Subject: Hand-launched fixed-wing reconnaissance drone

Hello,

We fly observation sorties from fields and farm tracks, and need an electric, hand-launched fixed-wing reconnaissance drone. We operate the aircraft ourselves and pay for every broken wing, so repair matters as much as purchase. We expect to take 500 a year. It should be a middle-priced aircraft.

One person throws it, without a catapult, so it must fly at 10 m/s and weigh no more than 3.5 kg ready to go. There is no runway: it comes down on grass or stubble. It should stay up for 40 minutes and cover 30 km. Allow for 25 m/s in a descent and a 4 g pull-out. We fly in dust and on days up to 35 °C, but not in rain.

Span may not exceed 2.8 m. Taken apart, it must fit a car's load bay 1.5 m long. A damaged wing or tail must be exchangeable in the field with hand tools, in ten minutes. Changing the battery must need no tools, and cutting the power must not put a hand near the propeller. A short circuit in the motor must not cost us the flight controls.

It carries our zoom camera, looking straight down: body 46 mm square, 80 mm from its back to the lens rim, 270 g, 12 V, a 1/4-20 thread in the back and an M37 x 0.75 filter thread. The lens must survive the landings. Our ground station uses 433 MHz for telemetry, 5.8 GHz for video and 2.4 GHz for manual control.

We assume that you have what firms in this trade usually have: machining, 3D printing, composite lay-up, sheet cutting and forming, plastics and foam moulding, casting, welding, wire bending and electronics assembly, with suppliers of model-aircraft parts, electronics and fasteners.

Regards,
Field operations

**Design reasoning**

**What the throw decides**

I budget 2.7 kg but size the wing for more. With 0.52 m² in the two panels and a lift coefficient of 1.2, 3.1 kg flies at √(2 × 30.4 / (1.225 × 0.52 × 1.2)) = 8.9 m/s. That leaves something for a poor throw. A span of 2.5 m with a root chord of 250 mm gives the area.

The pull-out is taken at 3.0 kg: 4 × 3.0 × 9.81 / 2 = 59 N on each panel. Cruise needs about 100 W, so 40 minutes take 67 Wh. A three-cell 8 Ah battery holds 89 Wh, and a 5 Ah one, with 56 Wh, would not do.

**Keeping the propeller off the ground and out of the picture**

Wheels are useless in stubble, so the aircraft lands on its belly. A nose propeller would strike first. A propeller behind the tail would put the motor's mass far aft. I put a pusher on a pylon above and behind the wing's trailing edge, with a low boom passing under it. The 330 mm propeller clears the boom by about 20 mm.

A high motor pushes the nose down. Tilting its shaft by 12° brings the thrust line from 122 to 63 mm above the wing joiner, which halves the moment at 25 N from 3.1 to 1.6 N m. The blades fold aft when the motor brakes, which cuts drag in the glide and lets them give way in tall stubble.

**A wing that fits the car**

A one-piece wing is too long, and three pieces need a second joint. Two panels, each 1,195 mm long with its dowel, slide onto one carbon tube, 16 x 14 x 900 mm. An aluminium tube of that size would weigh 114 g against 66 g.

The lift acts about 626 mm from the centre. At the root the joiner takes 59 × 0.541 = 32 N m, or 190 MPa on its section modulus of 166 mm³. Just beyond the joiner's end a 10 x 8 mm spar takes 14 N m, or about 240 MPa if it works alone. That is the more highly stressed place, and the one to watch in a proof load.

A pointed dowel 110 mm behind the joiner sets the angle. A plywood tongue, held by two M4 shoulder screws, keeps each panel from sliding off.

**Foam for the shape, wood and carbon for the loads**

Laid-up shells cost hours of handwork each, and need resin work when they crack. At 500 aircraft a year, foam moulds pay, and foam can be glued in the field. The foam weighs 0.15 g/cm³, so a solid panel of about 5 litres would weigh 0.75 kg. The panels are therefore shells of 3.8 mm with ribs, and the pod's wall is 4 mm.

Moulding sets the shapes. The fuselage parts on its centre plane, its inner features draw sideways, and trailing edges are 3 mm thick so that they fill.

A hollow foam wing twists under its ailerons. A flush lower skin of 0.4 mm birch plywood closes the torsion box. I estimate aileron reversal near 36 m/s, still to be tested.

Bulkheads, trays and root ribs are laser-cut plywood, which needs no tooling; tabs and slots position the trays and bulkheads. The spar bulkhead is glued to the joiner's sleeve and hangs the pod from the wing.

**Camera and battery in one narrow pod**

The camera hangs on four rubber dampers and looks through a well in the belly. A screw-in glass filter protects the lens, and its lowest edge stays 16 mm above the skid's underside.

The battery sits ahead of the camera to balance the motor and tail. Its bay is 197 mm long for a 165 mm pack. The 32 mm of travel moves the centre of gravity by 0.6 × 32 / 2.7 = 7 mm, which trims the aircraft without ballast. Foam saddles in both fuselage halves, under the tray, carry the battery in a belly landing.

The canopy is dark grey polycarbonate, drawn over a tool, on a plywood frame with a tongue in front and a ball snap behind. Magnets would disturb the compass.

**Motor, mount and hub**

At 10,000 rpm the propeller asks 0.4 N m. A motor of 1,100 rpm/V gives 0.0087 N m/A, so it draws about 46 A, and a little more to idle. Unloaded it would reach 12,200 rpm on 11.1 V. The motor is good for 910 W and the controller for 70 A.

Screws would tear out of foam. An aluminium sleeve with 22 mm of bond length is glued into the nacelle, and the motor's 3 mm aluminium plate screws to it. Glass-epoxy washers, 0.5 mm thick, slow the heat on its way to the foam. Air enters at the pylon's front and leaves past the motor through the plate, or by a hole in the pylon's back.

A slit collet clamps the plain 5 mm shaft evenly; a set screw would pull the hub off centre. The M8 nut is left-handed, so that the propeller's drag tightens it.

With its mass centred 85 mm out, an 8.5 g blade pulls 0.0085 × 1,047² × 0.085 = 790 N. The 3 mm pivot shares that over two sections, at 56 MPa, and the yoke is milled from 7075.

**Four equal control runs**

At 25 m/s the air pressure is 383 Pa. An aileron of 0.026 m² and 50 mm chord, at a coefficient of 0.24, needs 0.12 N m; elevator and rudder come out alike. A 0.3 N m servo, through an arm of 14 mm and a horn of 18 mm, stalls at 0.39 N m and can hold half of that. One servo type, horn and rod serve all four runs, which keeps the spares box small. Each servo sits beside its surface, as long rods through the boom would add play.

**Wiring that fails in parts**

A power board fuses each branch: 80 A for the motor, 5 A for the servos, and 1.5 A each for the autopilot and for camera and video. The battery plug is under the canopy, well ahead of the propeller. An arming switch in the pod's left side keeps the motor off until it is pressed. From then on the motor could start in the thrower's hand, so the aircraft is thrown only in the autopilot's launch mode. This holds the throttle shut until the autopilot has sensed the throw and a set delay has let the propeller pass the hand. That delay costs some height. Its length has still to be found, in throws with the motor unplugged, and until then nobody throws the aircraft with the motor live.

The battery leads run low, about 100 mm beneath the satellite receiver and compass. Tail leads follow the boom's carbon tube. The video aerial stands on the right wing root and the telemetry whip on the boom. Two hoses join the nose's pitot tube to the airspeed sensor.

**Building it, and mending it**

The inner frame is glued into one fuselage half, then the harness is laid and the second half closes the shell. The pod's electronic units go in afterwards through the hatch or a belly door, so they come out the same way. The door's sides lean inward, and a landing wedges it shut. Power board and motor controller come out with it.

A wing comes off with two screws and its plugged leads, the tail with two M3 screws and two plugs. The belly skids are 1 mm ASA strips, glued on and replaceable.

**Check against the brief**

- Mass, 3.5 kg: met on estimate. The budget is 2.7 kg, but this foam is dense and the sum may reach 3.1 kg. To be weighed first.
- Flight at 10 m/s: 8.9 m/s at 3.1 kg by calculation, or 9.2 m/s in air of 35 °C; to be flown.
- 40 minutes and 30 km: 75% of the battery's energy, and 36 km at 15 m/s. To be tested, since extra mass eats into it.
- 4 g: stresses as above, and 3% more at 3.1 kg; the glued joints need a proof load, so to be tested.
- 25 m/s: the servos suffice. The tailplane's slim 6 x 5 mm spar lets its tips twist, by an estimated 7° at full elevator. It keeps mass aft low, but the twist stays open: before release the tailplane needs a plywood skin like the wing's or a stiffer spar, then to be tested.
- Span, 2.8 m: met, 2.5 m.
- 1.5 m load bay: met; the longest piece is the fuselage without its tail, about 1.35 m.
- Exchange in ten minutes: hand tools suffice; the time is to be tested.
- Battery without tools, power cut away from the propeller: met; canopy, straps and plug open by hand, at least 0.4 m ahead of the propeller.
- Motor short: the separate fuses keep the other branches connected. Whether the battery's voltage holds up until the 80 A fuse blows is to be tested; if not, autopilot and servos need a buffer battery, which isn't in the model yet.
- Camera: fits; the tray's opening is 51 mm for the 46 mm body, and the mount allows for its 80 mm length. Lens protection in stubble is to be tested.
- Landing on grass or stubble: not shown for the airframe; skids and saddles need drop tests.
- Radio bands: met, with units for 433 MHz, 5.8 GHz and 2.4 GHz.
- 35 °C and dust: to be tested. The video transmitter may reach 77 °C in the pod's slow air, on tape good for 90 °C; its own limit has to come from its maker. The motor is open, so dust reaches it. Its bearings are shielded, but whether the pylon's inlet needs a screen must be settled before release.
- Middle price: not costed; the parts list has to be priced at 500 a year.

design.py (build123d, millimetres) builds the pieces and their assembly, and ends with product, the parts list, where each made piece names the folder of its shop programs. Its other words: bodies: what moves as one, the first standing still; joins: how the copies of a body hold; joints: a tree, each at 0 in the pose drawn; holds_by: the pair that keeps a setting, or hand, or load; stops: copies that meet at the end of a range; loops: pins that close a linkage; cables: drawn only; order: each copy with the way it comes from, and how far; show: about six seconds of the product at work; in_place: wound, tied or threaded where it sits; yearly: how many are made in a year; spec: the ratings, loads, sizes and flows of such a product; turn: leaves its place by turning; drives: what moves each axis; balances: it walks, flies, swims or balances. Part 1 of 4:

FILE: design.py
"""Hand-launched fixed-wing reconnaissance drone with a pusher propeller.

x runs along the right wing, y forward from the wing joiner, z up from the belly skid.
"""
import math
from functools import cache

from build123d import *


CUT = Mode.SUBTRACT
ON_BASE = (Align.CENTER, Align.CENTER, Align.MIN)
GLUE, SLIP = 0.1, 0.2  # bond line; play on each side where a laser-cut piece slides in
PLY, THIN_PLY = 3, 2
EDGE = 3  # trailing edges, the least that foam fills

# ---- Wing: origin on the flat underside, below the joiner
WING_Z = 96
ROOT_X = 85
# x, leading edge, trailing edge, rise of the underside
WING = [(87, 80, -170, 0), (330, 80, -170, 0), (563, 76, -170, 0), (800, 66, -168, 0), (950, 55, -163, 0), (1075, 42, -158, 0),
        (1130, 30, -155, 0), (1180, 8, -150, 9), (1220, -28, -140, 21), (1240, -62, -129, 30), (1250, -92, -119, 35)]
# Clark Y with a longer flat, in per cent of the chord
AIRFOIL_TOP = [(100, 0), (90, 2.8), (80, 5.2), (70, 7.35), (60, 9.15), (50, 10.5), (40, 11.4), (30, 11.7), (20, 11.35), (12, 10.1), (7.5, 8.85), (2.5, 6.4), (0.7, 4.6)]
AIRFOIL_NOSE = [(0, 2.9), (0.5, 1.7), (1.8, 0.7), (3.2, 0.2), (4.5, 0)]
WING_SHELL, LOWER_SKIN, LEDGE = 3.8, 0.4, 4
RIB_X, RIB, BAY_END_X = [162 + 146 * k for k in range(7)], 4, 1120
AILERON_X = (563, 1075)
AILERON_HINGE_X = RIB_X[3:]
HINGE_Y, HINGE_Z = -113, 7.5
AILERON_LINK_X = sum(AILERON_X) / 2
AILERON_UP, AILERON_DOWN = 20, 12
LEFT_DROOP = 12
FLAP_END_X, FLAP_GROOVE_Z, FLAP_DIMPLE_Y = 517, 15.3, -128
FLAP_LOCK = (24, 16, 0.5)
JOINER_D, JOINER_BORE, JOINER_L = 16, 14, 900
SLEEVE_D, SLEEVE_BORE, SLEEVE_END_X = 17, 16.1, 450.5
CARBON_Z = 2  # the underside of sleeve and spar
SLEEVE_Z = CARBON_Z + SLEEVE_D / 2
SPAR_D, SPAR_BORE, SPAR_X = 10, 8, (300, 960)
SPAR_Y, SPAR_Z = -13.2, CARBON_Z + SPAR_D / 2
DOWEL_D, DOWEL_X, DOWEL_Y, DOWEL_Z, DOWEL_POINT = 6, (55, 108), -110, 9, 6
TONGUE_X, TONGUE_Y, TONGUE_Z, TONGUE_PLAY = (66, 120), (-64, -22), 3.5, 0.5
WING_SCREW_X, WING_SCREW_Y, SHOULDER_D, SHOULDER_L = 74, (-54, -32), 5, PLY + 2 * TONGUE_PLAY
LEAD_Y, LEAD_Z, PLUG = -76, 6, (14, 8, 2.8)  # servo plug, three pins at 2.54
ROOT_PLUG_X, ROOT_PLUG_Y, ROOT_PLUG_Z, ROOT_WINDOW = 68, -87, TONGUE_Z - TONGUE_PLAY + PLUG[2] / 2, (20, 10)
CONE_X, CONE_Y, CONE_Z, CONE_H = 100, 42, 26, 30
COUPLER_D, COUPLER_X, COUPLER_Z = 4, (60, 76), 9  # MMCX, in the aerial's lead
SERVO_PLUG_X, SERVO_PLUG_Z, TAIL_PLUG_X, TAIL_PLUG_Y, TAIL_PLUG_Z = 766, LOWER_SKIN + PLUG[2] / 2, 2.2, -765.5, 51  # where the servos' own leads are plugged
STIFFENER_D, STIFFENER_L, STIFFENER_Y = 2, 480, -29

# ---- Hinges and linkages: origin on the hinge line, y forward, z toward the horn
HINGE_GAP, KNUCKLE_D, LEAF = 2.5, 2.4, (12, 9, 1)
HORN_R, ARM_R, ROD_L = 18, 14, 46
ROD_D, ARM_T = 2, 1.6
SERVO_X, SERVO_Y, SERVO_LUG_Y, SERVO_T = (5, 30), (-17, 6), (-21, 10), 10
COVER_X, COVER_Y, COVER_T = (-6, 33), (-24, 13), 0.5
AILERON_SERVO_Z, TAIL_SERVO_Z = HINGE_Z - COVER_T - SERVO_T / 2, 2
HORN_SEAT, HORN_GRIP, HORN_SQUEEZE = 4, 8, 0.5
HORN_BASE_W, HORN_BASE_Y, HORN_BASE_T, HORN_T = 15, (-21, -5), 1.5, 1.6
HORN_SCREWS, HORN_SCREW_HOLE = [(-4.5, -13), (4.5, -13)], 2.4
BACKING_T, BACKING_BOSS = 1.5, 4.8
CLEVIS_L, CLEVIS_FORK, CLEVIS_THREAD = 19, 11, 6
PIN_D, PIN_L, PIN_KNURL, PIN_HOLE = 1.5, 6, 1.6, 1.55
ROD_END = CLEVIS_L - CLEVIS_THREAD

# ---- Fuselage
# y, belly, back, half width, height of the widest line
POD = [(485, 50, 64, 7, 57), (479, 40, 72, 16, 57), (460, 27, 85, 28, 57), (425, 16, 105, 38, 57), (352, 5, 140, 45, 60), (260, 0, 169, 50, 66),
       (185, -1.5, 178, 53, 70), (110, -1.5, 174, 54, 70), (0, -1.5, 164, 52, 72), (-100, 4, 155, 47, 73), (-170, 10, 144, 43, 71), (-230, 15, 122, 41, 64),
       (-275, 18, 84, 38, 50), (-324, 21, 51, 34, 37), (-400, 25, 59, 28, 42), (-560, 30, 67, 19, 49), (-690, 29, 77, 17, 54), (-760, 27, 81, 15, 56), (-822, 26, 82, 10, 56)]
POD_FULL, POD_WALL = 2.4, 4
# y and z on the back, y and z on the ridge, half width, share of the way at which it is widest
PYLON = [(-272, 58, 85, 138, 31, 0.36), (-267, 95, 40, 153, 41, 0.37), (-262, 130, -20, 169, 43, 0.39), (-260, 162, -105, 194, 37, 0.43),
         (-263, 185, -185, 229, 31, 0.5), (-269, 198, -232, 247, 28.5, 0.52)]
PYLON_FULL = 2.2
MOTOR_Y, MOTOR_Z, THRUST_TILT, NACELLE_D = -272, 229, 12, 53
OUTLET_Z, OUTLET = 166, (10, 17)
INLET_Z, INLET, RIDGE_INLET_Y, RIDGE_INLET = 43, (32, 10), -168, (24, 56)  # cooling air: under the nose, and in the pylon's front for the motor
PITOT_Z, PITOT_D, PITOT_Y, PITOT_BASE, NIPPLE_X, NIPPLE_L = 57, 4, (464, 530), (10, 8), 2.6, 6
ROOM_Y, FLOOR_Z = (-803, 469), 6
SILL_Y, SILL_Z, SILL_SLOPE, CANOPY_L, CANOPY_T = 120, 121, 6, 320, 0.85
FRAME_BARS, CANOPY_TONGUE, NOTCH_X, NOTCH_Y, NOTCH_D = (12, 16), (20, 8), 46, 45, 22
BALL_D, BALL_Y, BALL_Z, BALL_SHANK, CLIP, BARB = 5, 6.4, -6.5, 4, (16, 8, 1.5), 0.4  # the canopy's snap lock
SKID_Y, SKID_W, SKID_T = (-45, 270), 38, 1
DOOR_Y, DOOR_W, DOOR_LEAN, DOOR_PLAY, DOOR_SCREW_Y = (-108, 133), 70, 17, 0.3, (-91, 118)
BOOM_TUBE, BOOM_TUBE_D, BOOM_TUBE_BORE, BOOM_TUBE_L = ((0, -150, 33), (0, -735, 52)), 14, 13, 585
BOOM_WEBS = [(-165, 20, 0), (-340, 20, 14), (-450, 6, 14), (-563, 18, 11.5)]  # y, thickness, half width of the cable slot
WHIP_Y, WHIP_Z, WHIP_L = -563, 65, 235
FOIL_Y, FOIL_T = (-530, -345), 0.2
FOIL_STRIP = [(-350, 33), (-305, 37), (-235, 62), (-200, 90), (-232, 90), (-268, 74), (-320, 58), (-350, 60)]

# ---- Inner frame and equipment
GROOVE = 1
FRONT_BULKHEAD_Y, MIDDLE_BULKHEAD_Y, SPAR_BULKHEAD_Y = 437, 237, -SLEEVE_D / 2 - PLY
BATTERY_TRAY_Z, AVIONICS_TRAY_Z, DECK_Z, SHELF_Z, GPS_Z = 32, 84, 18, 106, 134
BULKHEAD_TOP = {FRONT_BULKHEAD_Y: 48, MIDDLE_BULKHEAD_Y: SHELF_Z, SPAR_BULKHEAD_Y: 124}
BEAM_W, BEAM_Y, SHELF_W, SHELF_REAR, SHELF_SCREW_Y = 94, (121, 149), 82, 135.5, 142
DECK_Y, DECK_W, SADDLE_Y, CLEAT = (-100, 126), 48, 0, (62, 16)
TRAY_LEDGE_X, TRAY_LEDGE_Y, TRAY_LEDGE_L = 40, (55, 180), 44
TAB_W = 10
BATTERY, BATTERY_PAD = (50, 165, 37), (40, 120, 2)
BATTERY_Y = (MIDDLE_BULKHEAD_Y + PLY + FRONT_BULKHEAD_Y) / 2  # 16 of travel each way trims the balance from 28 to 31 % of the mean chord
STRAP_Y, STRAP_W, STRAP_T = (BATTERY_Y - 40, BATTERY_Y + 40), 16, 1.2
BATTERY_SADDLE_Y, BATTERY_SADDLE_T, BATTERY_SADDLE_X = (BATTERY_Y - 25, BATTERY_Y + 25), 10, 6  # between the straps, which a finger threads through the tray's windows
CAMERA_Y, CAMERA_W, CAMERA_Z, LENS_D = 180, 46, (20, 32, 100), 39
FILTER_THREAD, FILTER_T, WELL_D, WELL_RIM_D, WELL_Z = (37, 2), 4, 44, 54, 22  # M37 x 0.75 filter thread
CAMERA_TAP, CAMERA_SCREW_L = 7.5, 8.5
DAMPERS = [(x, CAMERA_Y + y) for x in (-32, 32) for y in (-24, 24)]
DAMPER_H, DAMPER_NECK = CAMERA_Z[2] - AVIONICS_TRAY_Z - THIN_PLY, 5
PANEL_Z, SOCKET_X, XT90, XT90_FLANGE, XT90_SCREWS = 96, 21, (21, 10.4, 12), (40, 14, 2.5), (-16, 16)
SWITCH_X, SWITCH_Y, SWITCH_Z, SWITCH_D, SWITCH_L = 53, 112, 72, 7, 14
BOARD, BOARD_Y, BOARD_HOLES, SPACER_H = (60, 84, 1.6), 50, (36, 74), 5
BOARD_JACK_X, BOARD_JACKS = -25, {"autopilot": 25.5, "regulator": -1.25, "video": -9.5, "camera": -17}
XT90_POLE, BOARD_XT90_Y, WIRE_PAD_X, WIRE_PAD_Y, WIRE_PAD_HOLE = 5.45, 21, 6, -36, 3.75
AUTOPILOT, AUTOPILOT_X, AUTOPILOT_Y, PAD_T = (50, 82, 16), 10, 193, 3
RAIL_PINS, RAIL_PITCH, RAIL_H, SOCKET_DEPTH = 16, 2.54, 8.2, 4
# the sockets in the autopilot's top: y from its middle, and width
PILOT_SOCKET_X, PILOT_SOCKETS = -18, {"satellite": (-30, 9), "camera": (-21, 5), "supply": (-11, 9), "telemetry": (-1, 6), "switch": (7, 5), "airspeed": (24, 6), "control": (33, 5)}
GPS, GPS_Y, GPS_SOCKET_X = (38, 38, 9), 88, -9
CONTROLLER, CONTROLLER_Y = (32, 68, 13), -40
RADIO, RADIO_Y, RADIO_X = (24, 44, 11), 58, (-27, 0, 27)
VIDEO_FINS, VIDEO_FIN = 4, (1.5, 40, 12)
RECEIVER, RECEIVER_X, RECEIVER_Z = (40, 24, 11), -21, 94
AIRSPEED, AIRSPEED_X, AIRSPEED_Y = (18, 20, 9), -31.5, 220

# ---- Tail: origin on the elevator's hinge line
TAIL_Y, TAIL_Z = -825, 82
# x, leading edge, trailing edge, thickness
TAILPLANE = [(0, 106, -54, 15), (60, 97, -53, 14), (150, 83, -52, 10), (255, 64, -49, 8), (280, 55, -48, 7), (295, 30, -47, 6), (302, 12, -44, 4.5)]
ELEVATOR_HINGE_X, ELEVATOR_LINK_X, ELEVATOR_ROOT_X, ELEVATOR_THROW = (95, 255), -58, (12, 40), 20
ELEVATOR_WIRE_D, ELEVATOR_WIRE_X, ELEVATOR_WIRE_LEG = 2, 36, 22
TAIL_SPAR_D, TAIL_SPAR_BORE, TAIL_SPAR_L, TAIL_SPAR_Y, TAIL_SPAR_Z = 6, 5, 440, 17, -1.3
TAIL_PLATE_Y, TAIL_PLATE_W, TAIL_PLATE_Z = (13, 96), 20, -8
TAIL_SCREW_Y, TAIL_LEAD_Y, TAIL_LEAD_WAY, FIN_TONGUE_Y, FIN_TONGUE_W = (35, 80), 60, (10, 12), (44.5, 54), 10
# the plywood frame that carries the tail on the boom's tube, in the aircraft
FORMER_Y, FORMER_W, FORMER_Z, FORMER_SLOT_Z = (-701.5, -733.5), 22, (-10.5, 17), 8.5
CHEEK_X, CHEEK_Y, CHEEK_FOOT_Y, CHEEK_FOOT_Z, PLUG_WELL_Y = (5, 5 + THIN_PLY), (-803, -697), (-795, -776), 35, (-783, -752)
TAIL_SKID_D, TAIL_SKID_L, TAIL_SKID_Y, TAIL_SKID_Z, TAIL_SKID_RAKE = 2, 64, -806, 9, 50
# z, leading edge, trailing edge, thickness, in the aircraft
FIN = [(24, -760, -866, 10), (33, -705, -879, 12), (72, -664, -893, 15), (130, -710, -910, 15), (190, -759, -928, 10), (265, -823, -951, 7.5), (283, -841, -954, 6.5), (291, -866, -947, 4.5)]
RUDDER_Y, RUDDER_RAKE, RUDDER_THROW = -821, 20, 25
RUDDER_HINGE_Z, RUDDER_LINK_Z = (22, 105, 188), 44

# ---- Propeller drive: origin on the motor's face (the mount's on the nacelle's end), z aft along the shaft
MOTOR_D, MOTOR_L, SHAFT_D, SHAFT_L = 35, 48, 5, 65.5
MOTOR_HOLES = [(9.5, 0), (-9.5, 0), (0, 12.5), (0, -12.5)]  # M3 in pairs 19 and 25 apart
MOUNT_D, MOUNT_BORE, MOUNT_L, MOUNT_WINDOW, HEAT_BREAK = 46, 44, 22, (17, 13), 0.5
RING_D, RING_BORE, RING_T, RING_SCREW_R, RING_CHAMFER, MOTOR_PLATE_T = 50, 36.5, 5, 21, 0.3, 3
COLLET_Z, COLLET_CONE, COLLET_D, COLLET_SLIT = (5.5, 36), (10.5, 7.5), 8, 0.8
DRIVER_Z, DRIVER_D, DRIVER_HUB = (6, 8, 14), 39.5, 16
YOKE_W, YOKE_T, YOKE_BORE, PIVOT_R, PIVOT_BORE = 14, 10, 8.1, 33, 3.05
PIVOT_L, PIVOT_SHANK = 20, 13.5  # blade and both ears bear on the plain shank
PROP_Z, HUB_NUT_H = DRIVER_Z[2] + YOKE_T / 2, 6.8
SPINNER_D, SPINNER_Z, SPINNER_WALL, SPINNER_TIP = 42, (6, 16, 43), 1.2, 9
ROOT_W, ROOT_T, PROP_PITCH, PROP_ANGLE, BLADE_FOLD = 8, 8, 114, 6.5, 90
# distance from the pivot, leading edge, trailing edge, thickness
BLADE = [(6, -3.4, 3.4, 4.4), (13, -6.5, 5.5, 4.4), (24, -13, 9.5, 4), (42, -17, 11, 3.4), (75, -15, 11, 2.6), (107, -8.5, 10, 1.9), (126, -3.5, 9, 1.5), (132, 0.5, 8.5, 1.3)]

WING_AT = Location((0, 0, WING_Z))
TAIL_AT = Location((0, TAIL_Y, TAIL_Z))
FIN_AT = Location((0, RUDDER_Y, TAIL_Z), (RUDDER_RAKE, 0, 0))
TAIL_SKID_AT = Location((0, TAIL_SKID_Y, TAIL_SKID_Z), (TAIL_SKID_RAKE, 0, 0))
SILL_AT = Location((0, SILL_Y, SILL_Z), (-SILL_SLOPE, 0, 0))
MOTOR_AT = Location((0, MOTOR_Y, MOTOR_Z), (90 - THRUST_TILT, 0, 0))
FACE_AT = MOTOR_AT * Pos(0, 0, RING_T + HEAT_BREAK)
HUB_AT = FACE_AT * Rot(0, 0, PROP_ANGLE)
UNDER, OVER, RIGHT = Rot(0, 180, 0), Rot(0, 0, 0), Rot(0, 90, 0)  # the side that a horn stands on


# ---------------------------------------------------------------- features

def block(x, y, z, mode=Mode.ADD):
    """A box between two limits on each axis."""
    with Locations(tuple((a + b) / 2 for a, b in (x, y, z))):
        Box(*(abs(b - a) for a, b in (x, y, z)), mode=mode)


def about(middle, size):
    return middle - size / 2, middle + size / 2


def peg(d, start, end, mode=Mode.ADD):
    """A cylinder from one point to another."""
    way = Vector(end) - Vector(start)
    with Locations(Plane(origin=start, z_dir=way)):
        Cylinder(d / 2, way.length, align=ON_BASE, mode=mode)


def prism(points, plane, span, mode=Mode.ADD):
    """A polygon on a plane, extruded between two distances from it."""
    with BuildSketch(plane.offset(span[0])) as outline:
        with BuildLine():
            Polyline(*points, close=True)
        make_face()
    extrude(outline.sketch, span[1] - span[0], dir=plane.z_dir, mode=mode)


def turned(points, mode=Mode.ADD):
    """A polygon of (radius, z), revolved about z."""
    with BuildSketch(Plane.XZ) as outline:
        with BuildLine():
            Polyline(*points, close=True)
        make_face()
    revolve(outline.sketch, Axis.Z, mode=mode)


def arcs(points):
    """Arcs through an odd number of points."""
    for k in range(0, len(points) - 2, 2):
        ThreePointArc(*points[k:k + 3])


def channel(d, x, y, z, bottom, mode=CUT):
    """A round-topped groove along x for a tube, open downward."""
    with BuildSketch(Plane.YZ.offset(x[0])) as outline:
        with BuildLine():
            Polyline((y - d / 2, z), (y - d / 2, bottom), (y + d / 2, bottom), (y + d / 2, z))
            ThreePointArc((y + d / 2, z), (y, z + d / 2), (y - d / 2, z))
        make_face()
    extrude(outline.sketch, x[1] - x[0], dir=(1, 0, 0), mode=mode)


def tube(d, bore, length):
    with BuildPart() as part:
        with BuildSketch():
            Circle(d / 2)
            if bore:
                Circle(bore / 2, mode=CUT)
        extrude(amount=length)
    return part.part


def mirrored(shape):
    with BuildPart() as part:
        add(shape)
        mirror(about=Plane.YZ, mode=Mode.REPLACE)
    return part.part


# ---------------------------------------------------------------- lofted surfaces

def even(rows, count):
    """Rows on curves that pass through the given ones and never overshoot them, closer together where they bend."""
    steps = [max(abs(v - u) for u, v in zip(a, b)) ** 0.6 for a, b in zip(rows, rows[1:])]
    rates = [[(v - u) / h for u, v in zip(a, b)] for a, b, h in zip(rows, rows[1:], steps)]
    slopes = [rates[0], *([2 * p * q / (p + q) if p * q > 0 else 0 for p, q in zip(a, b)] for a, b in zip(rates, rates[1:])), rates[-1]]
    out = []
    for i in range(count):
        s, k = i * sum(steps) / (count - 1), 0
        while k < len(steps) - 1 and s > steps[k]:
            s, k = s - steps[k], k + 1
        t, h = s / steps[k], steps[k]
        out.append([(1 + 2 * t) * (1 - t) ** 2 * a + t * (1 - t) ** 2 * h * p + t * t * (3 - 2 * t) * b + t * t * (t - 1) * h * q
                    for a, b, p, q in zip(rows[k], rows[k + 1], slopes[k], slopes[k + 1])])
    return out


def row_at(rows, station):
    """The row at a station between the given ones."""
    fine = sorted(even(rows, 300))
    a, b = next((a, b) for a, b in zip(fine, fine[1:]) if b[0] >= station - 1e-6)
    return [u + (v - u) * (station - a[0]) / (b[0] - a[0]) for u, v in zip(a, b)]


def hoop(low, high, half, widest, full, whole=True):
    """A section between two points of the side view; full is 2 for an ellipse and more for a squarer one. Unless whole, its left side is cut flat."""
    low, high = Vector(0, *low), Vector(0, *high)
    middle, points = low + (high - low) * widest, []
    for k in range(24):
        c, s = -math.cos(k * math.pi / 12), math.sin(k * math.pi / 12)
        r = (abs(c) ** full + abs(s) ** full) ** (-1 / full)
        points.append(middle + Vector(half * r * c, 0, 0) + ((high if s > 0 else low) - middle) * (r * abs(s)))
    if whole:
        return Wire([Edge.make_spline(points, periodic=True, parameters=list(range(25)))])
    return Wire([Edge.make_spline(points[3:22], parameters=list(range(19))), Edge.make_line(points[21], points[3])])


def pod_rows(wall):
    """The pod's rows, moved in by a wall."""
    rows, out = even(POD, 48), []
    for k, (y, belly, back, half, widest) in enumerate(rows):
        a, b = rows[max(k - 1, 0)], rows[min(k + 1, len(rows) - 1)]
        step = [wall * math.hypot(1, (b[i] - a[i]) / (b[0] - a[0])) for i in (1, 2, 3)]
        if wall <= 0 or y < ROOM_Y[1] + 5:
            out.append((y, belly + step[0], back - step[1], half - step[2], widest))
    return out


def pod_beam(y, z, wall):
    """Half the pod's width at a place, inside a wall."""
    _, belly, back, half, widest = row_at(pod_rows(wall), y)
    share = (z - widest) / ((back if z > widest else belly) - widest)
    return half * max(1 - share ** POD_FULL, 0) ** (1 / POD_FULL)


@cache
def pod(wall=0):
    return Solid.make_loft([hoop((y, belly), (y, back), half, (widest - belly) / (back - belly), POD_FULL) for y, belly, back, half, widest in pod_rows(wall)])


@cache
def pylon(wall=0):
    """Sections fan out from level ones inside the pod to the nacelle's round end."""
    low, high = ((MOTOR_AT * Pos(0, way * NACELLE_D / 2, 0)).position for way in (-1, 1))
    rows = even([*PYLON, (low.Y, low.Z, high.Y, high.Z, NACELLE_D / 2, 0.5)], 16)
    sections = []
    for k, (y0, z0, y1, z1, half, widest) in enumerate(rows[:-2] if wall else rows):
        full = PYLON_FULL - (PYLON_FULL - 2) * max(k - 10, 0) / 5
        sections.append(hoop((y0 + 1.2 * wall, z0 + 0.3 * wall), (y1 - 0.3 * wall, z1 - 1.15 * wall), half - wall, widest, full, whole=False))
    return Solid.make_loft(sections)


def airfoil(front, back, rise=0):
    """The wing's section as (y, z), from the trailing edge over the top to the start of the flat."""
    chord = front - back
    return [(front - chord * u / 100, rise + chord * v / 100 + EDGE * u / 100) for u, v in AIRFOIL_TOP] + [(front - chord * u / 100, rise + chord * v / 100) for u, v in AIRFOIL_NOSE]


def wing_section(x, front, back, rise):
    points, shares, run = [(x, y, z) for y, z in airfoil(front, back, rise)], AIRFOIL_TOP + AIRFOIL_NOSE, [0]
    for a, b in zip(shares, shares[1:]):
        run.append(run[-1] + math.dist(a, b))
    return Wire([Edge.make_spline(points, parameters=run), Edge.make_line(points[-1], (x, back, rise)), Edge.make_line((x, back, rise), points[0])])


def wing_room_section(x):
    top = airfoil(*row_at(WING, max(x, WING[0][0]))[1:3])[1:11]
    points = [(x, y, z - WING_SHELL * (1.1 if k > 7 else 1.02)) for k, (y, z) in enumerate(top)]
    corners = [points[-1], (x, points[-1][1] + 0.6, -1), (x, points[0][1] - 0.3, -1), points[0]]
    return Wire([Edge.make_spline(points, parameters=[100 - u for u, _ in AIRFOIL_TOP[1:11]]), *(Edge.make_line(a, b) for a, b in zip(corners, corners[1:]))])


@cache
def wing_loft():
    return Solid.make_loft([wing_section(*row) for row in even(WING, 34)])


def foil_section(front, back, thick, place, edge=EDGE, camber=0):
    """A NACA four-digit section with a blunt trailing edge; place turns (along, across) into a point."""
    shares = [1, 0.85, 0.7, 0.5, 0.3, 0.15, 0.06, 0.015]
    half = [5 * (thick - 0.3 * edge) * (0.2969 * u ** 0.5 - 0.126 * u - 0.3516 * u ** 2 + 0.2843 * u ** 3 - 0.1036 * u ** 4) + edge * u / 2 for u in shares]
    flat = [*zip(shares, half), (0, 0), *zip(shares[::-1], (-h for h in half[::-1]))]
    points = [place(front + (back - front) * u, h + 4 * camber * u * (1 - u)) for u, h in flat]
    run = [-u ** 0.5 for u in shares] + [0] + [u ** 0.5 for u in shares[::-1]]
    return Wire([Edge.make_spline(points, parameters=run), Edge.make_line(points[-1], points[0])])


@cache
def tail_loft():
    rows = [(-x, *rest) for x, *rest in TAILPLANE[:0:-1]] + TAILPLANE
    return Solid.make_loft([foil_section(front, back, thick, lambda y, h: (x, y, h)) for x, front, back, thick in even(rows, 33)])


@cache
def fin_loft():
    """Fin and rudder as one, with z along the rudder's hinge line."""
    into = FIN_AT.inverse()
    return Solid.make_loft([foil_section(front, back, thick, lambda y, h: (into * Pos(h, y, z)).position) for z, front, back, thick in even(FIN, 20)])


# ---------------------------------------------------------------- what the four control runs share

def servo_y(servo_z):
    """How far the servo's shaft lies ahead of the hinge line."""
    return math.sqrt(ROD_L ** 2 - (servo_z + ARM_R - HORN_R) ** 2)


def servo_at(link, servo_z, hand):
    """The servo's place; hand is the way along the hinge line in which its case lies."""
    return link * Pos(0, servo_y(servo_z), servo_z) * Rot(0, 90 - 90 * hand, 0)


def servo_pocket(link, servo_z, hand, mode=CUT):
    with Locations(link * Pos(0, servo_y(servo_z), servo_z)):
        block((hand * -2.5, hand * (SERVO_X[1] + 0.2)), (SERVO_LUG_Y[0] - 0.2, SERVO_LUG_Y[1] + 0.2), (-SERVO_T / 2, SERVO_T / 2 + 1), mode)
        block((hand * (COVER_X[0] - GLUE), hand * (COVER_X[1] + GLUE)), (COVER_Y[0] - GLUE, COVER_Y[1] + GLUE), (SERVO_T / 2, SERVO_T / 2 + 3), mode)


def horn_seats(link):
    """Flat seats for a horn and its backing plate, which squeeze the foam until the plate's posts meet the horn."""
    across, along = about(0, HORN_BASE_W + 0.4), (HORN_BASE_Y[0] - 0.2, HORN_BASE_Y[1] + 0.2)
    with Locations(link):
        block(across, (along[0], 0), (HORN_SEAT, HORN_SEAT + 6), CUT)
        block(across, along, (HORN_SEAT - HORN_GRIP - 8, HORN_SEAT - HORN_GRIP - HORN_SQUEEZE), CUT)
        for x, y in HORN_SCREWS:
            peg(BACKING_BOSS + 1, (x, y, HORN_SEAT - HORN_GRIP - 1), (x, y, HORN_SEAT + 1), CUT)


def hinge_slots(places, way, mode=CUT):
    """Slots for the hinges' leaves, ahead of the hinge line (way 1) or behind it (way -1)."""
    with Locations(*places):
        block(about(0, LEAF[0] + 0.4), (0, way * (HINGE_GAP / 2 + LEAF[1] + 0.3)), about(0, LEAF[2]), mode)


def behind_hinge(x, plane, upper, lower):
    """Keeps what lies behind a hinge line, bevelled by an angle on each side so that it can swing."""
    land, far, front = 1, 30, -HINGE_GAP / 2
    lean = [front - (far - land) * math.tan(math.radians(angle)) for angle in (upper, lower)]
    prism([(front, -land), (front, land), (lean[0], far), (-150, far), (-150, -far), (lean[1], -far)], plane, x, Mode.INTERSECT)


def aileron_link(side):
    return Pos(side * AILERON_LINK_X, HINGE_Y, HINGE_Z) * UNDER


ELEVATOR_LINK = Pos(ELEVATOR_LINK_X, 0, 0) * OVER
RUDDER_LINK = Pos(0, 0, RUDDER_LINK_Z) * RIGHT
AILERON_HINGES = [Pos(x - AILERON_LINK_X, 0, 0) for x in AILERON_HINGE_X]
WING_HINGES = [Pos(x, HINGE_Y, HINGE_Z) for x in AILERON_HINGE_X]
ELEVATOR_HINGES = [Pos(side * x, 0, 0) for side in (1, -1) for x in ELEVATOR_HINGE_X]
RUDDER_HINGES = [Pos(0, 0, z) * RIGHT for z in RUDDER_HINGE_Z]


def make_fixed_leaf():
    """Pinned nylon hinge: the leaf with the outer knuckles and the pin."""
    with BuildPart() as leaf:
        block(about(0, LEAF[0]), (0, HINGE_GAP / 2 + LEAF[1]), about(0, LEAF[2]))
        peg(KNUCKLE_D, (-LEAF[0] / 2, 0, 0), (LEAF[0] / 2, 0, 0))
        block(about(0, LEAF[0] / 2 + 0.1), about(0, HINGE_GAP + 0.5), (-2, 2), CUT)
        peg(1, (-LEAF[0] / 3, 0, 0), (LEAF[0] / 3, 0, 0))
    return leaf.part


def make_moving_leaf():
    with BuildPart() as leaf:
        block(about(0, LEAF[0]), (-HINGE_GAP / 2 - LEAF[1], -HINGE_GAP / 2 - 0.25), about(0, LEAF[2]))
        block(about(0, LEAF[0] / 2), (-HINGE_GAP, 0), about(0, LEAF[2]))
        peg(KNUCKLE_D, (-LEAF[0] / 4, 0, 0), (LEAF[0] / 4, 0, 0))
        peg(1.05, (-LEAF[0], 0, 0), (LEAF[0], 0, 0), CUT)
    return leaf.part


def make_servo_case():
    with BuildPart() as case:
        block((SERVO_X[0] + 3, SERVO_X[1]), SERVO_Y, about(0, SERVO_T))
        fillet(case.edges().filter_by(Axis.X), 1)
        block((SERVO_X[0] + 5, SERVO_X[0] + 7), SERVO_LUG_Y, about(0, SERVO_T))
        peg(SERVO_T - 0.4, (SERVO_X[0], 0, 0), (SERVO_X[0] + 3, 0, 0))
        peg(5, (SERVO_X[0] + 0.5, -6, 0), (SERVO_X[0] + 3, -6, 0))
        peg(4.05, (SERVO_X[0], 0, 0), (SERVO_X[0] + 8, 0, 0), CUT)
        for y in (SERVO_LUG_Y[0] + 2, SERVO_LUG_Y[1] - 2):
            peg(2, (SERVO_X[0] + 5, y, 0), (SERVO_X[0] + 7, y, 0), CUT)
    return case.part


def make_servo_arm():
    """The servo's output shaft with the arm on its spline."""
    with BuildPart() as arm:
        with BuildSketch(Plane.YZ.offset(-ARM_T / 2)):
            with BuildLine():
                Polyline((-2.2, ARM_R), (-2.8, 0), (2.8, 0), (2.2, ARM_R))
                ThreePointArc((2.2, ARM_R), (0, ARM_R + 2.2), (-2.2, ARM_R))
            make_face()
            with Locations((0, ARM_R)):
                Circle(PIN_HOLE / 2, mode=CUT)
        extrude(amount=ARM_T)
        peg(6, (-ARM_T / 2, 0, 0), (SERVO_X[0] - 0.05, 0, 0))
        peg(4, (-ARM_T / 2 - 1, 0, 0), (SERVO_X[0] + 7.9, 0, 0))
    return arm.part


def make_servo_cover():
    with BuildPart() as cover:
        with BuildSketch():
            with Locations((sum(COVER_X) / 2, sum(COVER_Y) / 2)):
                RectangleRounded(COVER_X[1] - COVER_X[0], COVER_Y[1] - COVER_Y[0], 1.5)
            SlotOverall(21, ARM_T + 1.4, rotation=90, mode=CUT)
        extrude(amount=COVER_T)
    return cover.part


def make_clevis():
    with BuildPart() as clevis:
        with BuildSketch(Plane.YZ):
            with Locations((CLEVIS_FORK / 2, 0)):
                SlotOverall(CLEVIS_FORK + 4.4, 4.4)
            Circle(PIN_D / 2, mode=CUT)
        extrude(amount=2.5, both=True)
        peg(4.2, (0, CLEVIS_FORK, 0), (0, CLEVIS_L, 0))
        block(about(0, HORN_T + 0.3), (-3, CLEVIS_FORK - 1), (-3, 3), CUT)
        peg(ROD_D, (0, CLEVIS_FORK - 1, 0), (0, CLEVIS_L, 0), CUT)
    return clevis.part


def make_clevis_pin():
    """Its knurled end goes in last and bites into one cheek of the clevis."""
    with BuildPart() as pin:
        turned([(0, 0), (PIN_KNURL / 2, 0), (PIN_KNURL / 2, 1.8), (PIN_D / 2, 2), (PIN_D / 2, PIN_L - 0.3), (PIN_D / 2 - 0.2, PIN_L), (0, PIN_L)])
    return pin.part


HORN_HOLES = (HORN_R - HORN_SEAT - 4, HORN_R - HORN_SEAT)


def horn_base(height):
    with BuildSketch() as base:
        with Locations((0, sum(HORN_BASE_Y) / 2)):
            RectangleRounded(HORN_BASE_W, HORN_BASE_Y[1] - HORN_BASE_Y[0], 2)
    extrude(base.sketch, height, taper=2)


def make_horn():
    """The blade leans forward, so that its holes stand over the hinge line; the clevis takes the outer one."""
    with BuildPart() as horn:
        horn_base(HORN_BASE_T)
        with BuildSketch(Plane.YZ):
            with BuildLine():
                Polyline((-2, HORN_HOLES[1] + 1.5), (HORN_BASE_Y[0] + 2, HORN_BASE_T), (HORN_BASE_Y[0] + 2, 1), (HORN_BASE_Y[1] - 1, 1),
                         (HORN_BASE_Y[1] - 1, HORN_BASE_T + 0.5), (2.5, HORN_HOLES[0] - 1.5), (2.5, HORN_HOLES[1]))
                ThreePointArc((2.5, HORN_HOLES[1]), (0, HORN_HOLES[1] + 2.5), (-2, HORN_HOLES[1] + 1.5))
            make_face()
        extrude(amount=HORN_T / 2, both=True)
        for x, y in HORN_SCREWS:
            peg(HORN_SCREW_HOLE, (x, y, 0), (x, y, HORN_BASE_T), CUT)
        for z in HORN_HOLES:
            peg(PIN_HOLE, (-HORN_T, 0, z), (HORN_T, 0, z), CUT)
    return horn.part


def make_backing_plate():
    with BuildPart() as plate:
        horn_base(-BACKING_T)
        with BuildSketch():
            with Locations(*HORN_SCREWS):
                Circle(BACKING_BOSS / 2)
        extrude(amount=HORN_GRIP, taper=1)
        fillet([edge for edge in plate.edges().filter_by_position(Axis.Z, 0, 0).filter_by(GeomType.CIRCLE) if edge.is_closed], 0.5)
        for x, y in HORN_SCREWS:
            peg(1.7, (x, y, -BACKING_T), (x, y, HORN_GRIP), CUT)
    return plate.part


# ---------------------------------------------------------------- wing

FLAP_LOCK_AT = Location((FLAP_END_X, HINGE_Y + 14, 19), (11, 0, 0))


def lower_skin_outline(play):
    stations = [WING[0][0] - 1 - play * 10, 330, 450, 563, 680, 800, 950, AILERON_X[1], BAY_END_X + LEDGE]
    front = [(x, (lambda row: row[1] - 0.075 * (row[1] - row[2]) + LEDGE + play)(row_at(WING, max(x, WING[0][0])))) for x in stations]
    rear, step = (-145 - LEDGE - play, HINGE_Y + 8 - LEDGE + 1 - play), FLAP_END_X - 7 + LEDGE + play
    return [*front[:-1], (stations[-1] + play, front[-1][1]), (stations[-1] + play, rear[1]), (step, rear[1]), (step, rear[0]), (stations[0], rear[0])]


@cache
def wing_outside(aerial=False):
    """The right panel as the mould's upper half forms it: aileron cut-out, flap grooves and dimple."""
    with BuildPart() as panel:
        add(wing_loft())
        block(AILERON_X, (-200, HINGE_Y + HINGE_GAP / 2), (-5, 40), CUT)
        prism([(HINGE_Y, FLAP_GROOVE_Z), (HINGE_Y + 8, FLAP_GROOVE_Z + 5), (HINGE_Y - 12, FLAP_GROOVE_Z + 1)], Plane.YZ, (WING[0][0] + 8, FLAP_END_X), CUT)
        prism([(HINGE_Y - 1, FLAP_GROOVE_Z + 0.3), (-172, 2), (-172, 20), (HINGE_Y - 1, 20)], Plane.YZ, about(FLAP_END_X, 2.5), CUT)
        peg(6, (RIB_X[1], FLAP_DIMPLE_Y, 12.3), (RIB_X[1], FLAP_DIMPLE_Y, 20), CUT)
        with Locations(FLAP_LOCK_AT):
            block(about(0, FLAP_LOCK[0] + 0.4), about(0, FLAP_LOCK[1] + 0.4), (0, 5), CUT)
        if aerial:
            peg(16.4, (CONE_X, CONE_Y, CONE_Z), (CONE_X, CONE_Y, 40), CUT)
    return panel.part


@cache
def wing_hollow(aerial=False):
    """What the mould's lower half forms: bays between the ribs, the rebate for the lower skin, channels and the servo pocket"""
    root, end = WING[0][0] - 3, BAY_END_X
    with BuildPart() as hollow:
        add(Solid.make_loft([wing_room_section(x) for x in (root, 200, 330, 450, 563, 680, 800, 950, 1050, end)]))
        for x in RIB_X:
            block(about(x, RIB), (-200, 100), (-2, 40), CUT)
        block((0, end + 1), (HINGE_Y - 4, HINGE_Y + 8), (-2, 40), CUT)  # rear spar
        block((FLAP_END_X - 7, end + 1), (-200, HINGE_Y), (-2, 40), CUT)
        block((0, SLEEVE_END_X + 1), about(0, RIB), (-2, 40), CUT)  # webs over the carbon
        block((SLEEVE_END_X - 3, RIB_X[2]), about(0, SLEEVE_D + 8), (-2, 40), CUT)  # the joiner's end stop
        block((SLEEVE_END_X + 1, end + 1), about(SPAR_Y, RIB), (-2, 40), CUT)
        for x in AILERON_HINGE_X:
            block(about(x, LEAF[0] + 8), (HINGE_Y, HINGE_Y + LEAF[1] + 6), (-2, 40), CUT)
        block((0, DOWEL_X[1] + 3), about(DOWEL_Y, DOWEL_D + 8), (-2, 40), CUT)
        for y in WING_SCREW_Y:
            block((0, TONGUE_X[1]), about(y, 8), (TONGUE_Z + PLY, 40), CUT)
        with Locations(aileron_link(1) * Pos(0, servo_y(AILERON_SERVO_Z), 0)):
            block((COVER_X[0] - 3, COVER_X[1] + 3), (COVER_Y[0] - 3, COVER_Y[1] + 3), (-30, 15), CUT)
        if aerial:
            block((0, CONE_X + 11), about(CONE_Y, 22), (CONE_Z - 6, 40), CUT)
            peg(6.1, (CONE_X, CONE_Y, 10), (CONE_X, CONE_Y, CONE_Z + 1))
        prism(lower_skin_outline(GLUE), Plane.XY, (-1, LOWER_SKIN))
        channel(SLEEVE_D + GLUE, (root, SLEEVE_END_X), 0, SLEEVE_Z, 0, Mode.ADD)
        channel(SPAR_D + GLUE, (SPAR_X[0] - 1, SPAR_X[1] + 1), SPAR_Y, SPAR_Z, 0, Mode.ADD)
        channel(DOWEL_D + GLUE, (root, DOWEL_X[1] + 0.5), DOWEL_Y, DOWEL_Z, 0, Mode.ADD)
        channel(6, (root, AILERON_LINK_X - SERVO_X[1] + 1), LEAD_Y, LEAD_Z, 0, Mode.ADD)
        block((RIB_X[4] + RIB, AILERON_LINK_X - SERVO_X[1] + 1), about(LEAD_Y, PLUG[1] + 2), (0, 7))  # the servo's plug comes out this way
        servo_pocket(aileron_link(1), AILERON_SERVO_Z, 1, Mode.ADD)
    return hollow.part


def wing_panel(aerial):
    with BuildPart() as panel:
        add(wing_outside(aerial))
        add(wing_hollow(aerial), mode=CUT)
        hinge_slots(WING_HINGES, 1)
    return panel.part


def make_right_wing():
    return wing_panel(aerial=True)


def make_left_wing():
    return mirrored(wing_panel(aerial=False))


def make_lower_skin():
    """Birch plywood: it closes the torsion box and takes the hand and the stubble. Turned over, it fits the other panel"""
    with BuildPart() as skin:
        prism(lower_skin_outline(0), Plane.XY, about(0, LOWER_SKIN))
        block((0, WING[0][0]), (-200, 100), (-5, 5), CUT)
        with Locations(aileron_link(1) * Pos(0, servo_y(AILERON_SERVO_Z), 0)):
            block((COVER_X[0] - GLUE, COVER_X[1] + GLUE), (COVER_Y[0] - GLUE, COVER_Y[1] + GLUE), (-30, 30), CUT)
    return skin.part


@cache
def make_right_aileron():
    """Origin on the hinge line, at the horn."""
    length = AILERON_X[1] - AILERON_X[0] - 4
    with BuildPart() as aileron:
        with Locations((-AILERON_LINK_X, -HINGE_Y, -HINGE_Z)):
            add(wing_loft())
        behind_hinge(about(0, length), Plane.YZ, 8, AILERON_DOWN + 3)
        horn_seats(UNDER)
        hinge_slots(AILERON_HINGES, -1)
        channel(STIFFENER_D + GLUE, about(0, STIFFENER_L + 1), STIFFENER_Y, STIFFENER_D / 2 - HINGE_Z, -HINGE_Z - 1)
    return aileron.part


def make_left_aileron():
    return mirrored(make_right_aileron())


PLATE_Y, PLATE_Z = (TONGUE_Y[0] - 5, SPAR_BULKHEAD_Y), TONGUE_Z + PLY + TONGUE_PLAY
PLATE_TAB_Y = (PLATE_Y[0], TONGUE_Y[1] + 5)


def make_root_rib():
    """Closes the panel. The sketch's x is the wing's y; the leads' plugs pass through its windows"""
    points = airfoil(*WING[0][1:3])
    with BuildPart() as rib:
        with BuildSketch():
            with BuildLine():
                arcs(points[:-1])
                Polyline(points[-2], points[-1], (WING[0][2], 0), points[0])
            make_face()
            with Locations((0, SLEEVE_Z)):
                Circle(SLEEVE_D / 2 + GLUE, mode=CUT)
            with Locations((DOWEL_Y, DOWEL_Z)):
                Circle(DOWEL_D / 2 + SLIP, mode=CUT)
            with Locations((sum(TONGUE_Y) / 2, TONGUE_Z + PLY / 2)):
                Rectangle(TONGUE_Y[1] - TONGUE_Y[0] + 2 * SLIP, PLY + 2 * SLIP, mode=CUT)
            with Locations((ROOT_PLUG_Y, TONGUE_Z - TONGUE_PLAY + ROOT_WINDOW[1] / 2)):
                RectangleRounded(*ROOT_WINDOW, 3, mode=CUT)
            with Locations((CONE_Y - 4, 13)):
                SlotOverall(36, 12, mode=CUT)
        extrude(amount=THIN_PLY)
    return rib.part


def make_stub_rib():
    """The joiner plate's tab rests on two ledges, which keep it clear of the tongue's slot"""
    with BuildPart() as rib:
        add(make_root_rib())
        block((TONGUE_Y[0] - TONGUE_PLAY, TONGUE_Y[1] + TONGUE_PLAY), (TONGUE_Z - TONGUE_PLAY, PLATE_Z), (0, THIN_PLY), CUT)
        block((PLATE_TAB_Y[0] - SLIP, PLATE_TAB_Y[1] + SLIP), (PLATE_Z, PLATE_Z + PLY + SLIP), (0, THIN_PLY), CUT)
    return rib.part


def make_wing_dowel():
    """Its point finds the stub first, and lines the panel up before the tongue arrives"""
    length = DOWEL_X[1] - DOWEL_X[0]
    with BuildPart() as dowel:
        turned([(0, 0), (0.5, 0), (DOWEL_D / 2, DOWEL_POINT), (DOWEL_D / 2, length - 0.5), (DOWEL_D / 2 - 0.5, length), (0, length)])
    return dowel.part


def make_wing_tongue():
    """Reaches from the panel into the stub, where two shoulder screws pin it under the joiner plate"""
    with BuildPart() as tongue:
        with BuildSketch():
            with Locations((sum(TONGUE_X) / 2 - WING_SCREW_X, 0)):
                RectangleRounded(TONGUE_X[1] - TONGUE_X[0], TONGUE_Y[1] - TONGUE_Y[0], 4)
            with GridLocations(0, WING_SCREW_Y[1] - WING_SCREW_Y[0], 1, 2):
                Circle(SHOULDER_D / 2 + SLIP, mode=CUT)
        extrude(amount=PLY)
    return tongue.part


STUB_X = ROOT_X - THIN_PLY
TEE_NUTS = {3: (11, 4.2, 4), 4: (15, 5.5, 5)}  # flange, barrel, the barrel's length
WIDE_WASHER, WING_THREAD_L = (9, 3.2, 0.8), 6


def make_joiner_plate():
    """Ties the two stubs together behind the joiner"""
    with BuildPart() as plate:
        with BuildSketch():
            with Locations((0, sum(PLATE_Y) / 2)):
                Rectangle(2 * STUB_X, PLATE_Y[1] - PLATE_Y[0])
                with GridLocations(62, 0, 2, 1):
                    RectangleRounded(54, 40, 8, mode=CUT)
            with Locations(*[(side * (STUB_X + THIN_PLY / 2), sum(PLATE_TAB_Y) / 2) for side in (1, -1)]):
                Rectangle(THIN_PLY, PLATE_TAB_Y[1] - PLATE_TAB_Y[0])
            with Locations(*[(side * WING_SCREW_X, y) for side in (1, -1) for y in WING_SCREW_Y]):
                Circle(TEE_NUTS[4][1] / 2 + SLIP, mode=CUT)
        extrude(amount=PLY)
    return plate.part


def make_nut_pad():
    """Doubles the joiner plate to the length of the tee nuts' barrels"""
    with BuildPart() as pad:
        with BuildSketch():
            RectangleRounded(TEE_NUTS[4][0] + 1, WING_SCREW_Y[1] - WING_SCREW_Y[0] + TEE_NUTS[4][0] + 1, 4)
            with GridLocations(0, WING_SCREW_Y[1] - WING_SCREW_Y[0], 1, 2):
                Circle(TEE_NUTS[4][1] / 2 + SLIP, mode=CUT)
        extrude(amount=THIN_PLY)
    return pad.part


def tee_nut(d):
    """The flange stands on z = 0. The prongs that bite into the plywood are left off"""
    flange, barrel, length = TEE_NUTS[d]
    with BuildPart() as nut:
        turned([(d / 2, 1), (flange / 2, 1), (flange / 2, 0), (barrel / 2, 0), (barrel / 2, -length), (d / 2, -length)])
    return nut.part


def make_wing_screw():
    """The shoulder tightens on the tee nut's barrel and stands in the tongue's hole; origin under the head."""
    with BuildPart() as part:
        add(screw(4, SHOULDER_L + WING_THREAD_L, 9, 2.5))
        peg(SHOULDER_D, (0, 0, -SHOULDER_L), (0, 0, 0))
    return part.part


def make_flap_lock():
    with BuildPart() as patch:
        with BuildSketch():
            RectangleRounded(*FLAP_LOCK[:2], 4)
        extrude(amount=FLAP_LOCK[2])
    return patch.part


def make_lead_plug():
    with BuildPart() as plug:
        block((0, PLUG[0]), about(0, PLUG[1]), about(0, PLUG[2]))
        for y in (-2.54, 0, 2.54):
            peg(0.7, (-6, y, 0), (0, y, 0))
    return plug.part


def make_lead_socket():
    with BuildPart() as socket:
        block((-PLUG[0], 0), about(0, PLUG[1]), about(0, PLUG[2]))
        for y in (-2.54, 0, 2.54):
            peg(0.8, (-7, y, 0), (0, y, 0), CUT)
    return socket.part


def make_cone_aerial():
    with BuildPart() as aerial:
        turned([(0, -10), (3, -10), (3, 0), (8, 0), (8, 3), (4, 11), (1.5, CONE_H), (0, CONE_H)])
    return aerial.part


# ---------------------------------------------------------------- fuselage

def pod_outline(y, wall):
    """The pod's section as 17 points of (x, z) for eight arcs."""
    _, belly, back, half, widest = row_at(pod_rows(wall), y)
    points = []
    for k in range(17):
        c, s = math.cos(k * math.pi / 8), math.sin(k * math.pi / 8)
        r = (abs(c) ** POD_FULL + abs(s) ** POD_FULL) ** (-1 / POD_FULL)
        points.append((half * r * c, widest + ((back if s > 0 else belly) - widest) * r * abs(s)))
    return points


def bulkhead_outline(y, plane=Plane.XY, play=0):
    with BuildSketch(plane) as outline:
        with BuildLine():
            arcs(pod_outline(y + PLY / 2, POD_WALL - GROOVE - play))
        make_face()
        with Locations((0, FLOOR_Z - GROOVE - play)):
            Rectangle(200, BULKHEAD_TOP[y] - FLOOR_Z + GROOVE + 2 * play, align=(Align.CENTER, Align.MIN), mode=Mode.INTERSECT)
    return outline.sketch


def boom_tube_z(y):
    (_, y0, z0), (_, y1, z1) = BOOM_TUBE
    return z0 + (z1 - z0) * (y - y0) / (y1 - y0)


SEAT_Z = TAIL_Z + TAIL_PLATE_Z
SEAT_Y = (TAIL_Y + TAIL_PLATE_Y[0], TAIL_Y + TAIL_PLATE_Y[1])
CLEAT_Z = DECK_Z + THIN_PLY
BOOM_WAY = (Vector(BOOM_TUBE[1]) - Vector(BOOM_TUBE[0])).normalized()
FORMERS = [Plane(origin=(0, y, boom_tube_z(y)), x_dir=(1, 0, 0), z_dir=BOOM_WAY).offset(-PLY / 2) for y in FORMER_Y]


def cheek_outline(play=0):
    """As (y, z): it lies in the formers' slots above the tube, and goes down behind the tube's end for the skid."""
    rear, front, top = CHEEK_Y[0] - play, CHEEK_Y[1] + play, SEAT_Z - PLY + play
    lower = [(y, boom_tube_z(y) + FORMER_SLOT_Z + GLUE / 2 - play) for y in (front, PLUG_WELL_Y[1] + play)]
    return [(rear, top), (front, top), *lower, (CHEEK_FOOT_Y[1] + play, CHEEK_FOOT_Z - play), (CHEEK_FOOT_Y[0] - play, CHEEK_FOOT_Z - play)]


def former_outline(plane=Plane.XY, play=0):
    with BuildSketch(plane) as outline:
        with Locations((0, sum(FORMER_Z) / 2)):
            RectangleRounded(FORMER_W + 2 * play, FORMER_Z[1] - FORMER_Z[0] + 2 * play, 3.5 + play)
    return outline.sketch


def door_opening(play):
    """Its sides lean inward, so that a belly landing wedges the door into the shell."""
    with BuildPart() as opening:
        with BuildSketch():
            with Locations((0, sum(DOOR_Y) / 2)):
                RectangleRounded(DOOR_W - 2 * play, DOOR_Y[1] - DOOR_Y[0] - 2 * play, 10 - play)
        extrude(amount=CLEAT_Z, taper=DOOR_LEAN)
    return opening.part


def right_of(body, x):
    with BuildPart() as half:
        add(body)
        block((-100, x), (-900, 540), (-20, 300), CUT)
    return half.part

@cache
def fuselage_outside(switch=False):
    """The right half of pod, pylon and boom with its wing stub."""
    with BuildPart() as half:
        add(right_of(pod(), 0))
        add(right_of(pylon(), 0))
        add(right_of(Pos(0, CAMERA_Y, 0) * tube(WELL_RIM_D, 0, WELL_Z), 0))  # rim of the camera's well
        extrude(Face(wing_section(15, *WING[0][1:3], WING_Z)), STUB_X - 15, dir=(1, 0, 0))
        for y in WING_SCREW_Y:
            block((WING_SCREW_X - 5, ROOT_X), about(y, 10), (WING_Z - 1, WING_Z + TONGUE_Z + 1), CUT)
        block((-1, 60), (-900, 500), (-20, SKID_T), CUT)  # flat for the skid
        block((-1, 30), (-900, FIN[2][1] + 2), (SEAT_Z, 100), CUT)  # flat for the tail
        with Locations(FIN_AT):
            block((-1, 30), (-60, HINGE_GAP / 2), (-80, 20), CUT)
        with Locations(SILL_AT):  # finger notch under the canopy's rim
            peg(NOTCH_D, (NOTCH_X, NOTCH_Y, 0), (ROOT_X, NOTCH_Y, 0), CUT)
        if switch:  # seat and hole for the arming switch
            peg(SWITCH_D + 4.4, (SWITCH_X, SWITCH_Y, SWITCH_Z), (ROOT_X, SWITCH_Y, SWITCH_Z), CUT)
            peg(SWITCH_D + 2 * GLUE, (SWITCH_X - 6, SWITCH_Y, SWITCH_Z), (ROOT_X, SWITCH_Y, SWITCH_Z), CUT)
    return half.part


@cache
def fuselage_hollow():
    """All that the mould's core forms, drawn out along x: room, hatch, grooves and openings"""
    with BuildPart() as hollow:
        add(right_of(pod(POD_WALL), -1))
        add(right_of(pylon(POD_WALL), -1))
        wide = (-70, 70)
        block(wide, (-900, ROOM_Y[0] + 1), (0, 100), CUT)
        block(wide, (-300, POD[0][0]), (-10, FLOOR_Z), CUT)
        with Locations(FIN_AT):
            block(wide, (-60, HINGE_GAP / 2 + POD_WALL), (-80, 20), CUT)
        block(wide, (-900, FIN[2][1] + 12), (SEAT_Z - PLY - 1, 100), CUT)
        for y in FORMER_Y:
            block((CHEEK_X[1] + GLUE, 70), about(y, 3 * PLY), (boom_tube_z(y) - BOOM_TUBE_D / 2, 80), CUT)
        block(wide, about(CAMERA_Y, WELL_RIM_D), (0, WELL_Z), CUT)
        for y, thickness, slot in BOOM_WEBS:
            block(wide, about(y, thickness), (0, 80 if slot else boom_tube_z(y) + 13), CUT)
        for y in TRAY_LEDGE_Y:
            block((TRAY_LEDGE_X, 70), about(y, TRAY_LEDGE_L), (AVIONICS_TRAY_Z - 4, AVIONICS_TRAY_Z), CUT)
        for y in BATTERY_SADDLE_Y:  # saddles under the battery's tray take the belly landing; air and water pass on the seam
            block((BATTERY_SADDLE_X, 70), about(y, BATTERY_SADDLE_T), (0, BATTERY_TRAY_Z), CUT)
        for y in DOOR_SCREW_Y:  # a buttress over each end of a cleat
            block((CLEAT[0] / 2 - 7, 70), about(y, CLEAT[1] + 4), (CLEAT_Z, CLEAT_Z + 11), CUT)
            block((-1, CLEAT[0] / 2 + GLUE), about(y, CLEAT[1] + 2 * GLUE), (CLEAT_Z - 1, CLEAT_Z + PLY))
        add(right_of(door_opening(0), -1))
        block(wide, about(GPS_Y, GPS[1] - 8), (GPS_Z - 4, GPS_Z), CUT)
        block((SHELF_W / 2 + 1, 70), (BEAM_Y[0] - 3, BEAM_Y[1] + 3), (SHELF_Z - PLY - 4, SHELF_Z + 4), CUT)  # a buttress round each end of the hatch beam
        block((-1, BEAM_W / 2 + GLUE), (BEAM_Y[0] - GLUE, BEAM_Y[1] + GLUE), (SHELF_Z - PLY, SHELF_Z + GLUE))
        with Locations(SILL_AT):
            block((NOTCH_X - 3, 70), about(NOTCH_Y, NOTCH_D + 6), (-NOTCH_D / 2 - 3, 0), CUT)
            block(wide, (CANOPY_L, CANOPY_L + 30), (-3, 30), CUT)  # the lip over the canopy's tongue
            block((-1, CANOPY_TONGUE[0] / 2 + SLIP), (CANOPY_L - 1, CANOPY_L + CANOPY_TONGUE[1] + 1), (-4, THIN_PLY + SLIP))
            block(wide, (0, CANOPY_L), (0, 100))  # hatch
        with Locations(MOTOR_AT):
            block(wide, (-MOUNT_D / 2 - 4, 40), (-MOUNT_L, 5), CUT)
            peg(MOUNT_D + 2 * GLUE, (0, 0, -MOUNT_L - 1), (0, 0, 3))
            peg(MOUNT_BORE, (0, 0, RING_T - MOTOR_L - 5), (0, 0, -MOUNT_L))
        way = [(-20, -3), (-MOUNT_D / 2, -3), (-MOUNT_D / 2 - 4.5, 1 - MOUNT_WINDOW[1]), (-MOUNT_D / 2 - 4.5, -MOUNT_L - 8), (-20, -MOUNT_L - 8)]
        prism(way, Plane(MOTOR_AT * Location(Plane.YZ)), (-1, MOUNT_WINDOW[0] / 2))  # the phase wires pass under the sleeve
        for y in BULKHEAD_TOP:
            extrude(bulkhead_outline(y, Plane.XZ.offset(GLUE / 2 - y), GLUE), PLY + GLUE, dir=(0, 1, 0))
        # the stub: sleeve, dowel, and a pocket on each side of the sleeve
        across = (-1, STUB_X + 1)
        peg(SLEEVE_D + GLUE, (across[0], 0, WING_Z + SLEEVE_Z), (across[1], 0, WING_Z + SLEEVE_Z))
        peg(DOWEL_D + 0.6, (across[0], DOWEL_Y, WING_Z + DOWEL_Z), (across[1], DOWEL_Y, WING_Z + DOWEL_Z))
        stub = Plane.YZ.shift_origin((0, 0, WING_Z))
        prism([(SPAR_BULKHEAD_Y, TONGUE_Z - TONGUE_PLAY), (SPAR_BULKHEAD_Y, 25.5), (-55, 22.5), (-100, 16), (-100, TONGUE_Z - TONGUE_PLAY)], stub, across)
        prism([(13, 4), (13, 25), (42, 23), (62, 17), (62, 4)], stub, across)
        # openings on the seam
        with BuildSketch(Plane.XZ.offset(245)):
            with Locations((0, OUTLET_Z)):
                Ellipse(OUTLET[0] / 2, OUTLET[1] / 2)
        extrude(amount=27)
        with BuildSketch(Plane.XY.offset(PYLON[3][3])):
            with Locations((0, RIDGE_INLET_Y)):
                Ellipse(RIDGE_INLET[0] / 2, RIDGE_INLET[1] / 2)
        extrude(amount=60)
        with BuildSketch(Plane.XZ.offset(-POD[0][0] - 5)):
            with Locations((0, INLET_Z)):
                SlotOverall(*INLET)
        extrude(amount=40)
        peg(PITOT_BASE[0] + 2 * GLUE, (0, PITOT_Y[0] - 12, PITOT_Z), (0, PITOT_Y[0] + PITOT_BASE[1], PITOT_Z))
        peg(PITOT_D + GLUE, (0, PITOT_Y[0], PITOT_Z), (0, POD[0][0] + 5, PITOT_Z))
        peg(WELL_D, (0, CAMERA_Y, 0), (0, CAMERA_Y, WELL_Z + 1))
        peg(BOOM_TUBE_D + GLUE, *BOOM_TUBE)
        for y, thickness, slot in BOOM_WEBS[1:]:
            block((-1, slot), about(y, thickness + 2), about(boom_tube_z(y), 5))
        peg(6.1, (0, WHIP_Y, WHIP_Z - 7), (0, WHIP_Y, WHIP_Z + 1))
        peg(16.4, (0, WHIP_Y, WHIP_Z), (0, WHIP_Y, WHIP_Z + 10))
        block((-1, 3), (WHIP_Y, WHIP_Y + 11), (WHIP_Z - 10, WHIP_Z - 5))
        block((-1, 20), (SEAT_Y[0] - 10, SEAT_Y[1] + GLUE), (SEAT_Z - PLY, SEAT_Z + 1))
        block((-1, CHEEK_X[1] + GLUE), (SEAT_Y[1], CHEEK_Y[1] + GLUE), (SEAT_Z - PLY, SEAT_Z + 1))
        prism(cheek_outline(GLUE), Plane.YZ, (-1, CHEEK_X[1] + GLUE))
        for plane in FORMERS:
            extrude(former_outline(plane.offset(-GLUE), GLUE), PLY + 2 * GLUE, dir=BOOM_WAY)
        with Locations(TAIL_SKID_AT):
            block((-1, CHEEK_X[1] + GLUE), (0, TAIL_SKID_L), about(0, TAIL_SKID_D + 2 * GLUE))
        for y in TAIL_SCREW_Y:
            peg(WIDE_WASHER[0] + 0.6, (0, TAIL_Y + y, 20), (0, TAIL_Y + y, SEAT_Z - 10))
    return hollow.part


def fuselage_half(switch):
    with BuildPart() as half:
        add(fuselage_outside(switch))
        add(fuselage_hollow(), mode=CUT)
    return half.part


def make_right_half():
    return fuselage_half(switch=False)


def make_left_half():
    return mirrored(fuselage_half(switch=True))


def make_canopy():
    """Origin at the rear of the sill."""
    with BuildPart() as canopy:
        with Locations(SILL_AT.inverse()):
            add(pod())
        block((-70, 70), (0.4, CANOPY_L - 0.4), (0, 100), Mode.INTERSECT)
        with Locations(SILL_AT.inverse()):
            add(pod(CANOPY_T), mode=CUT)
    return canopy.part
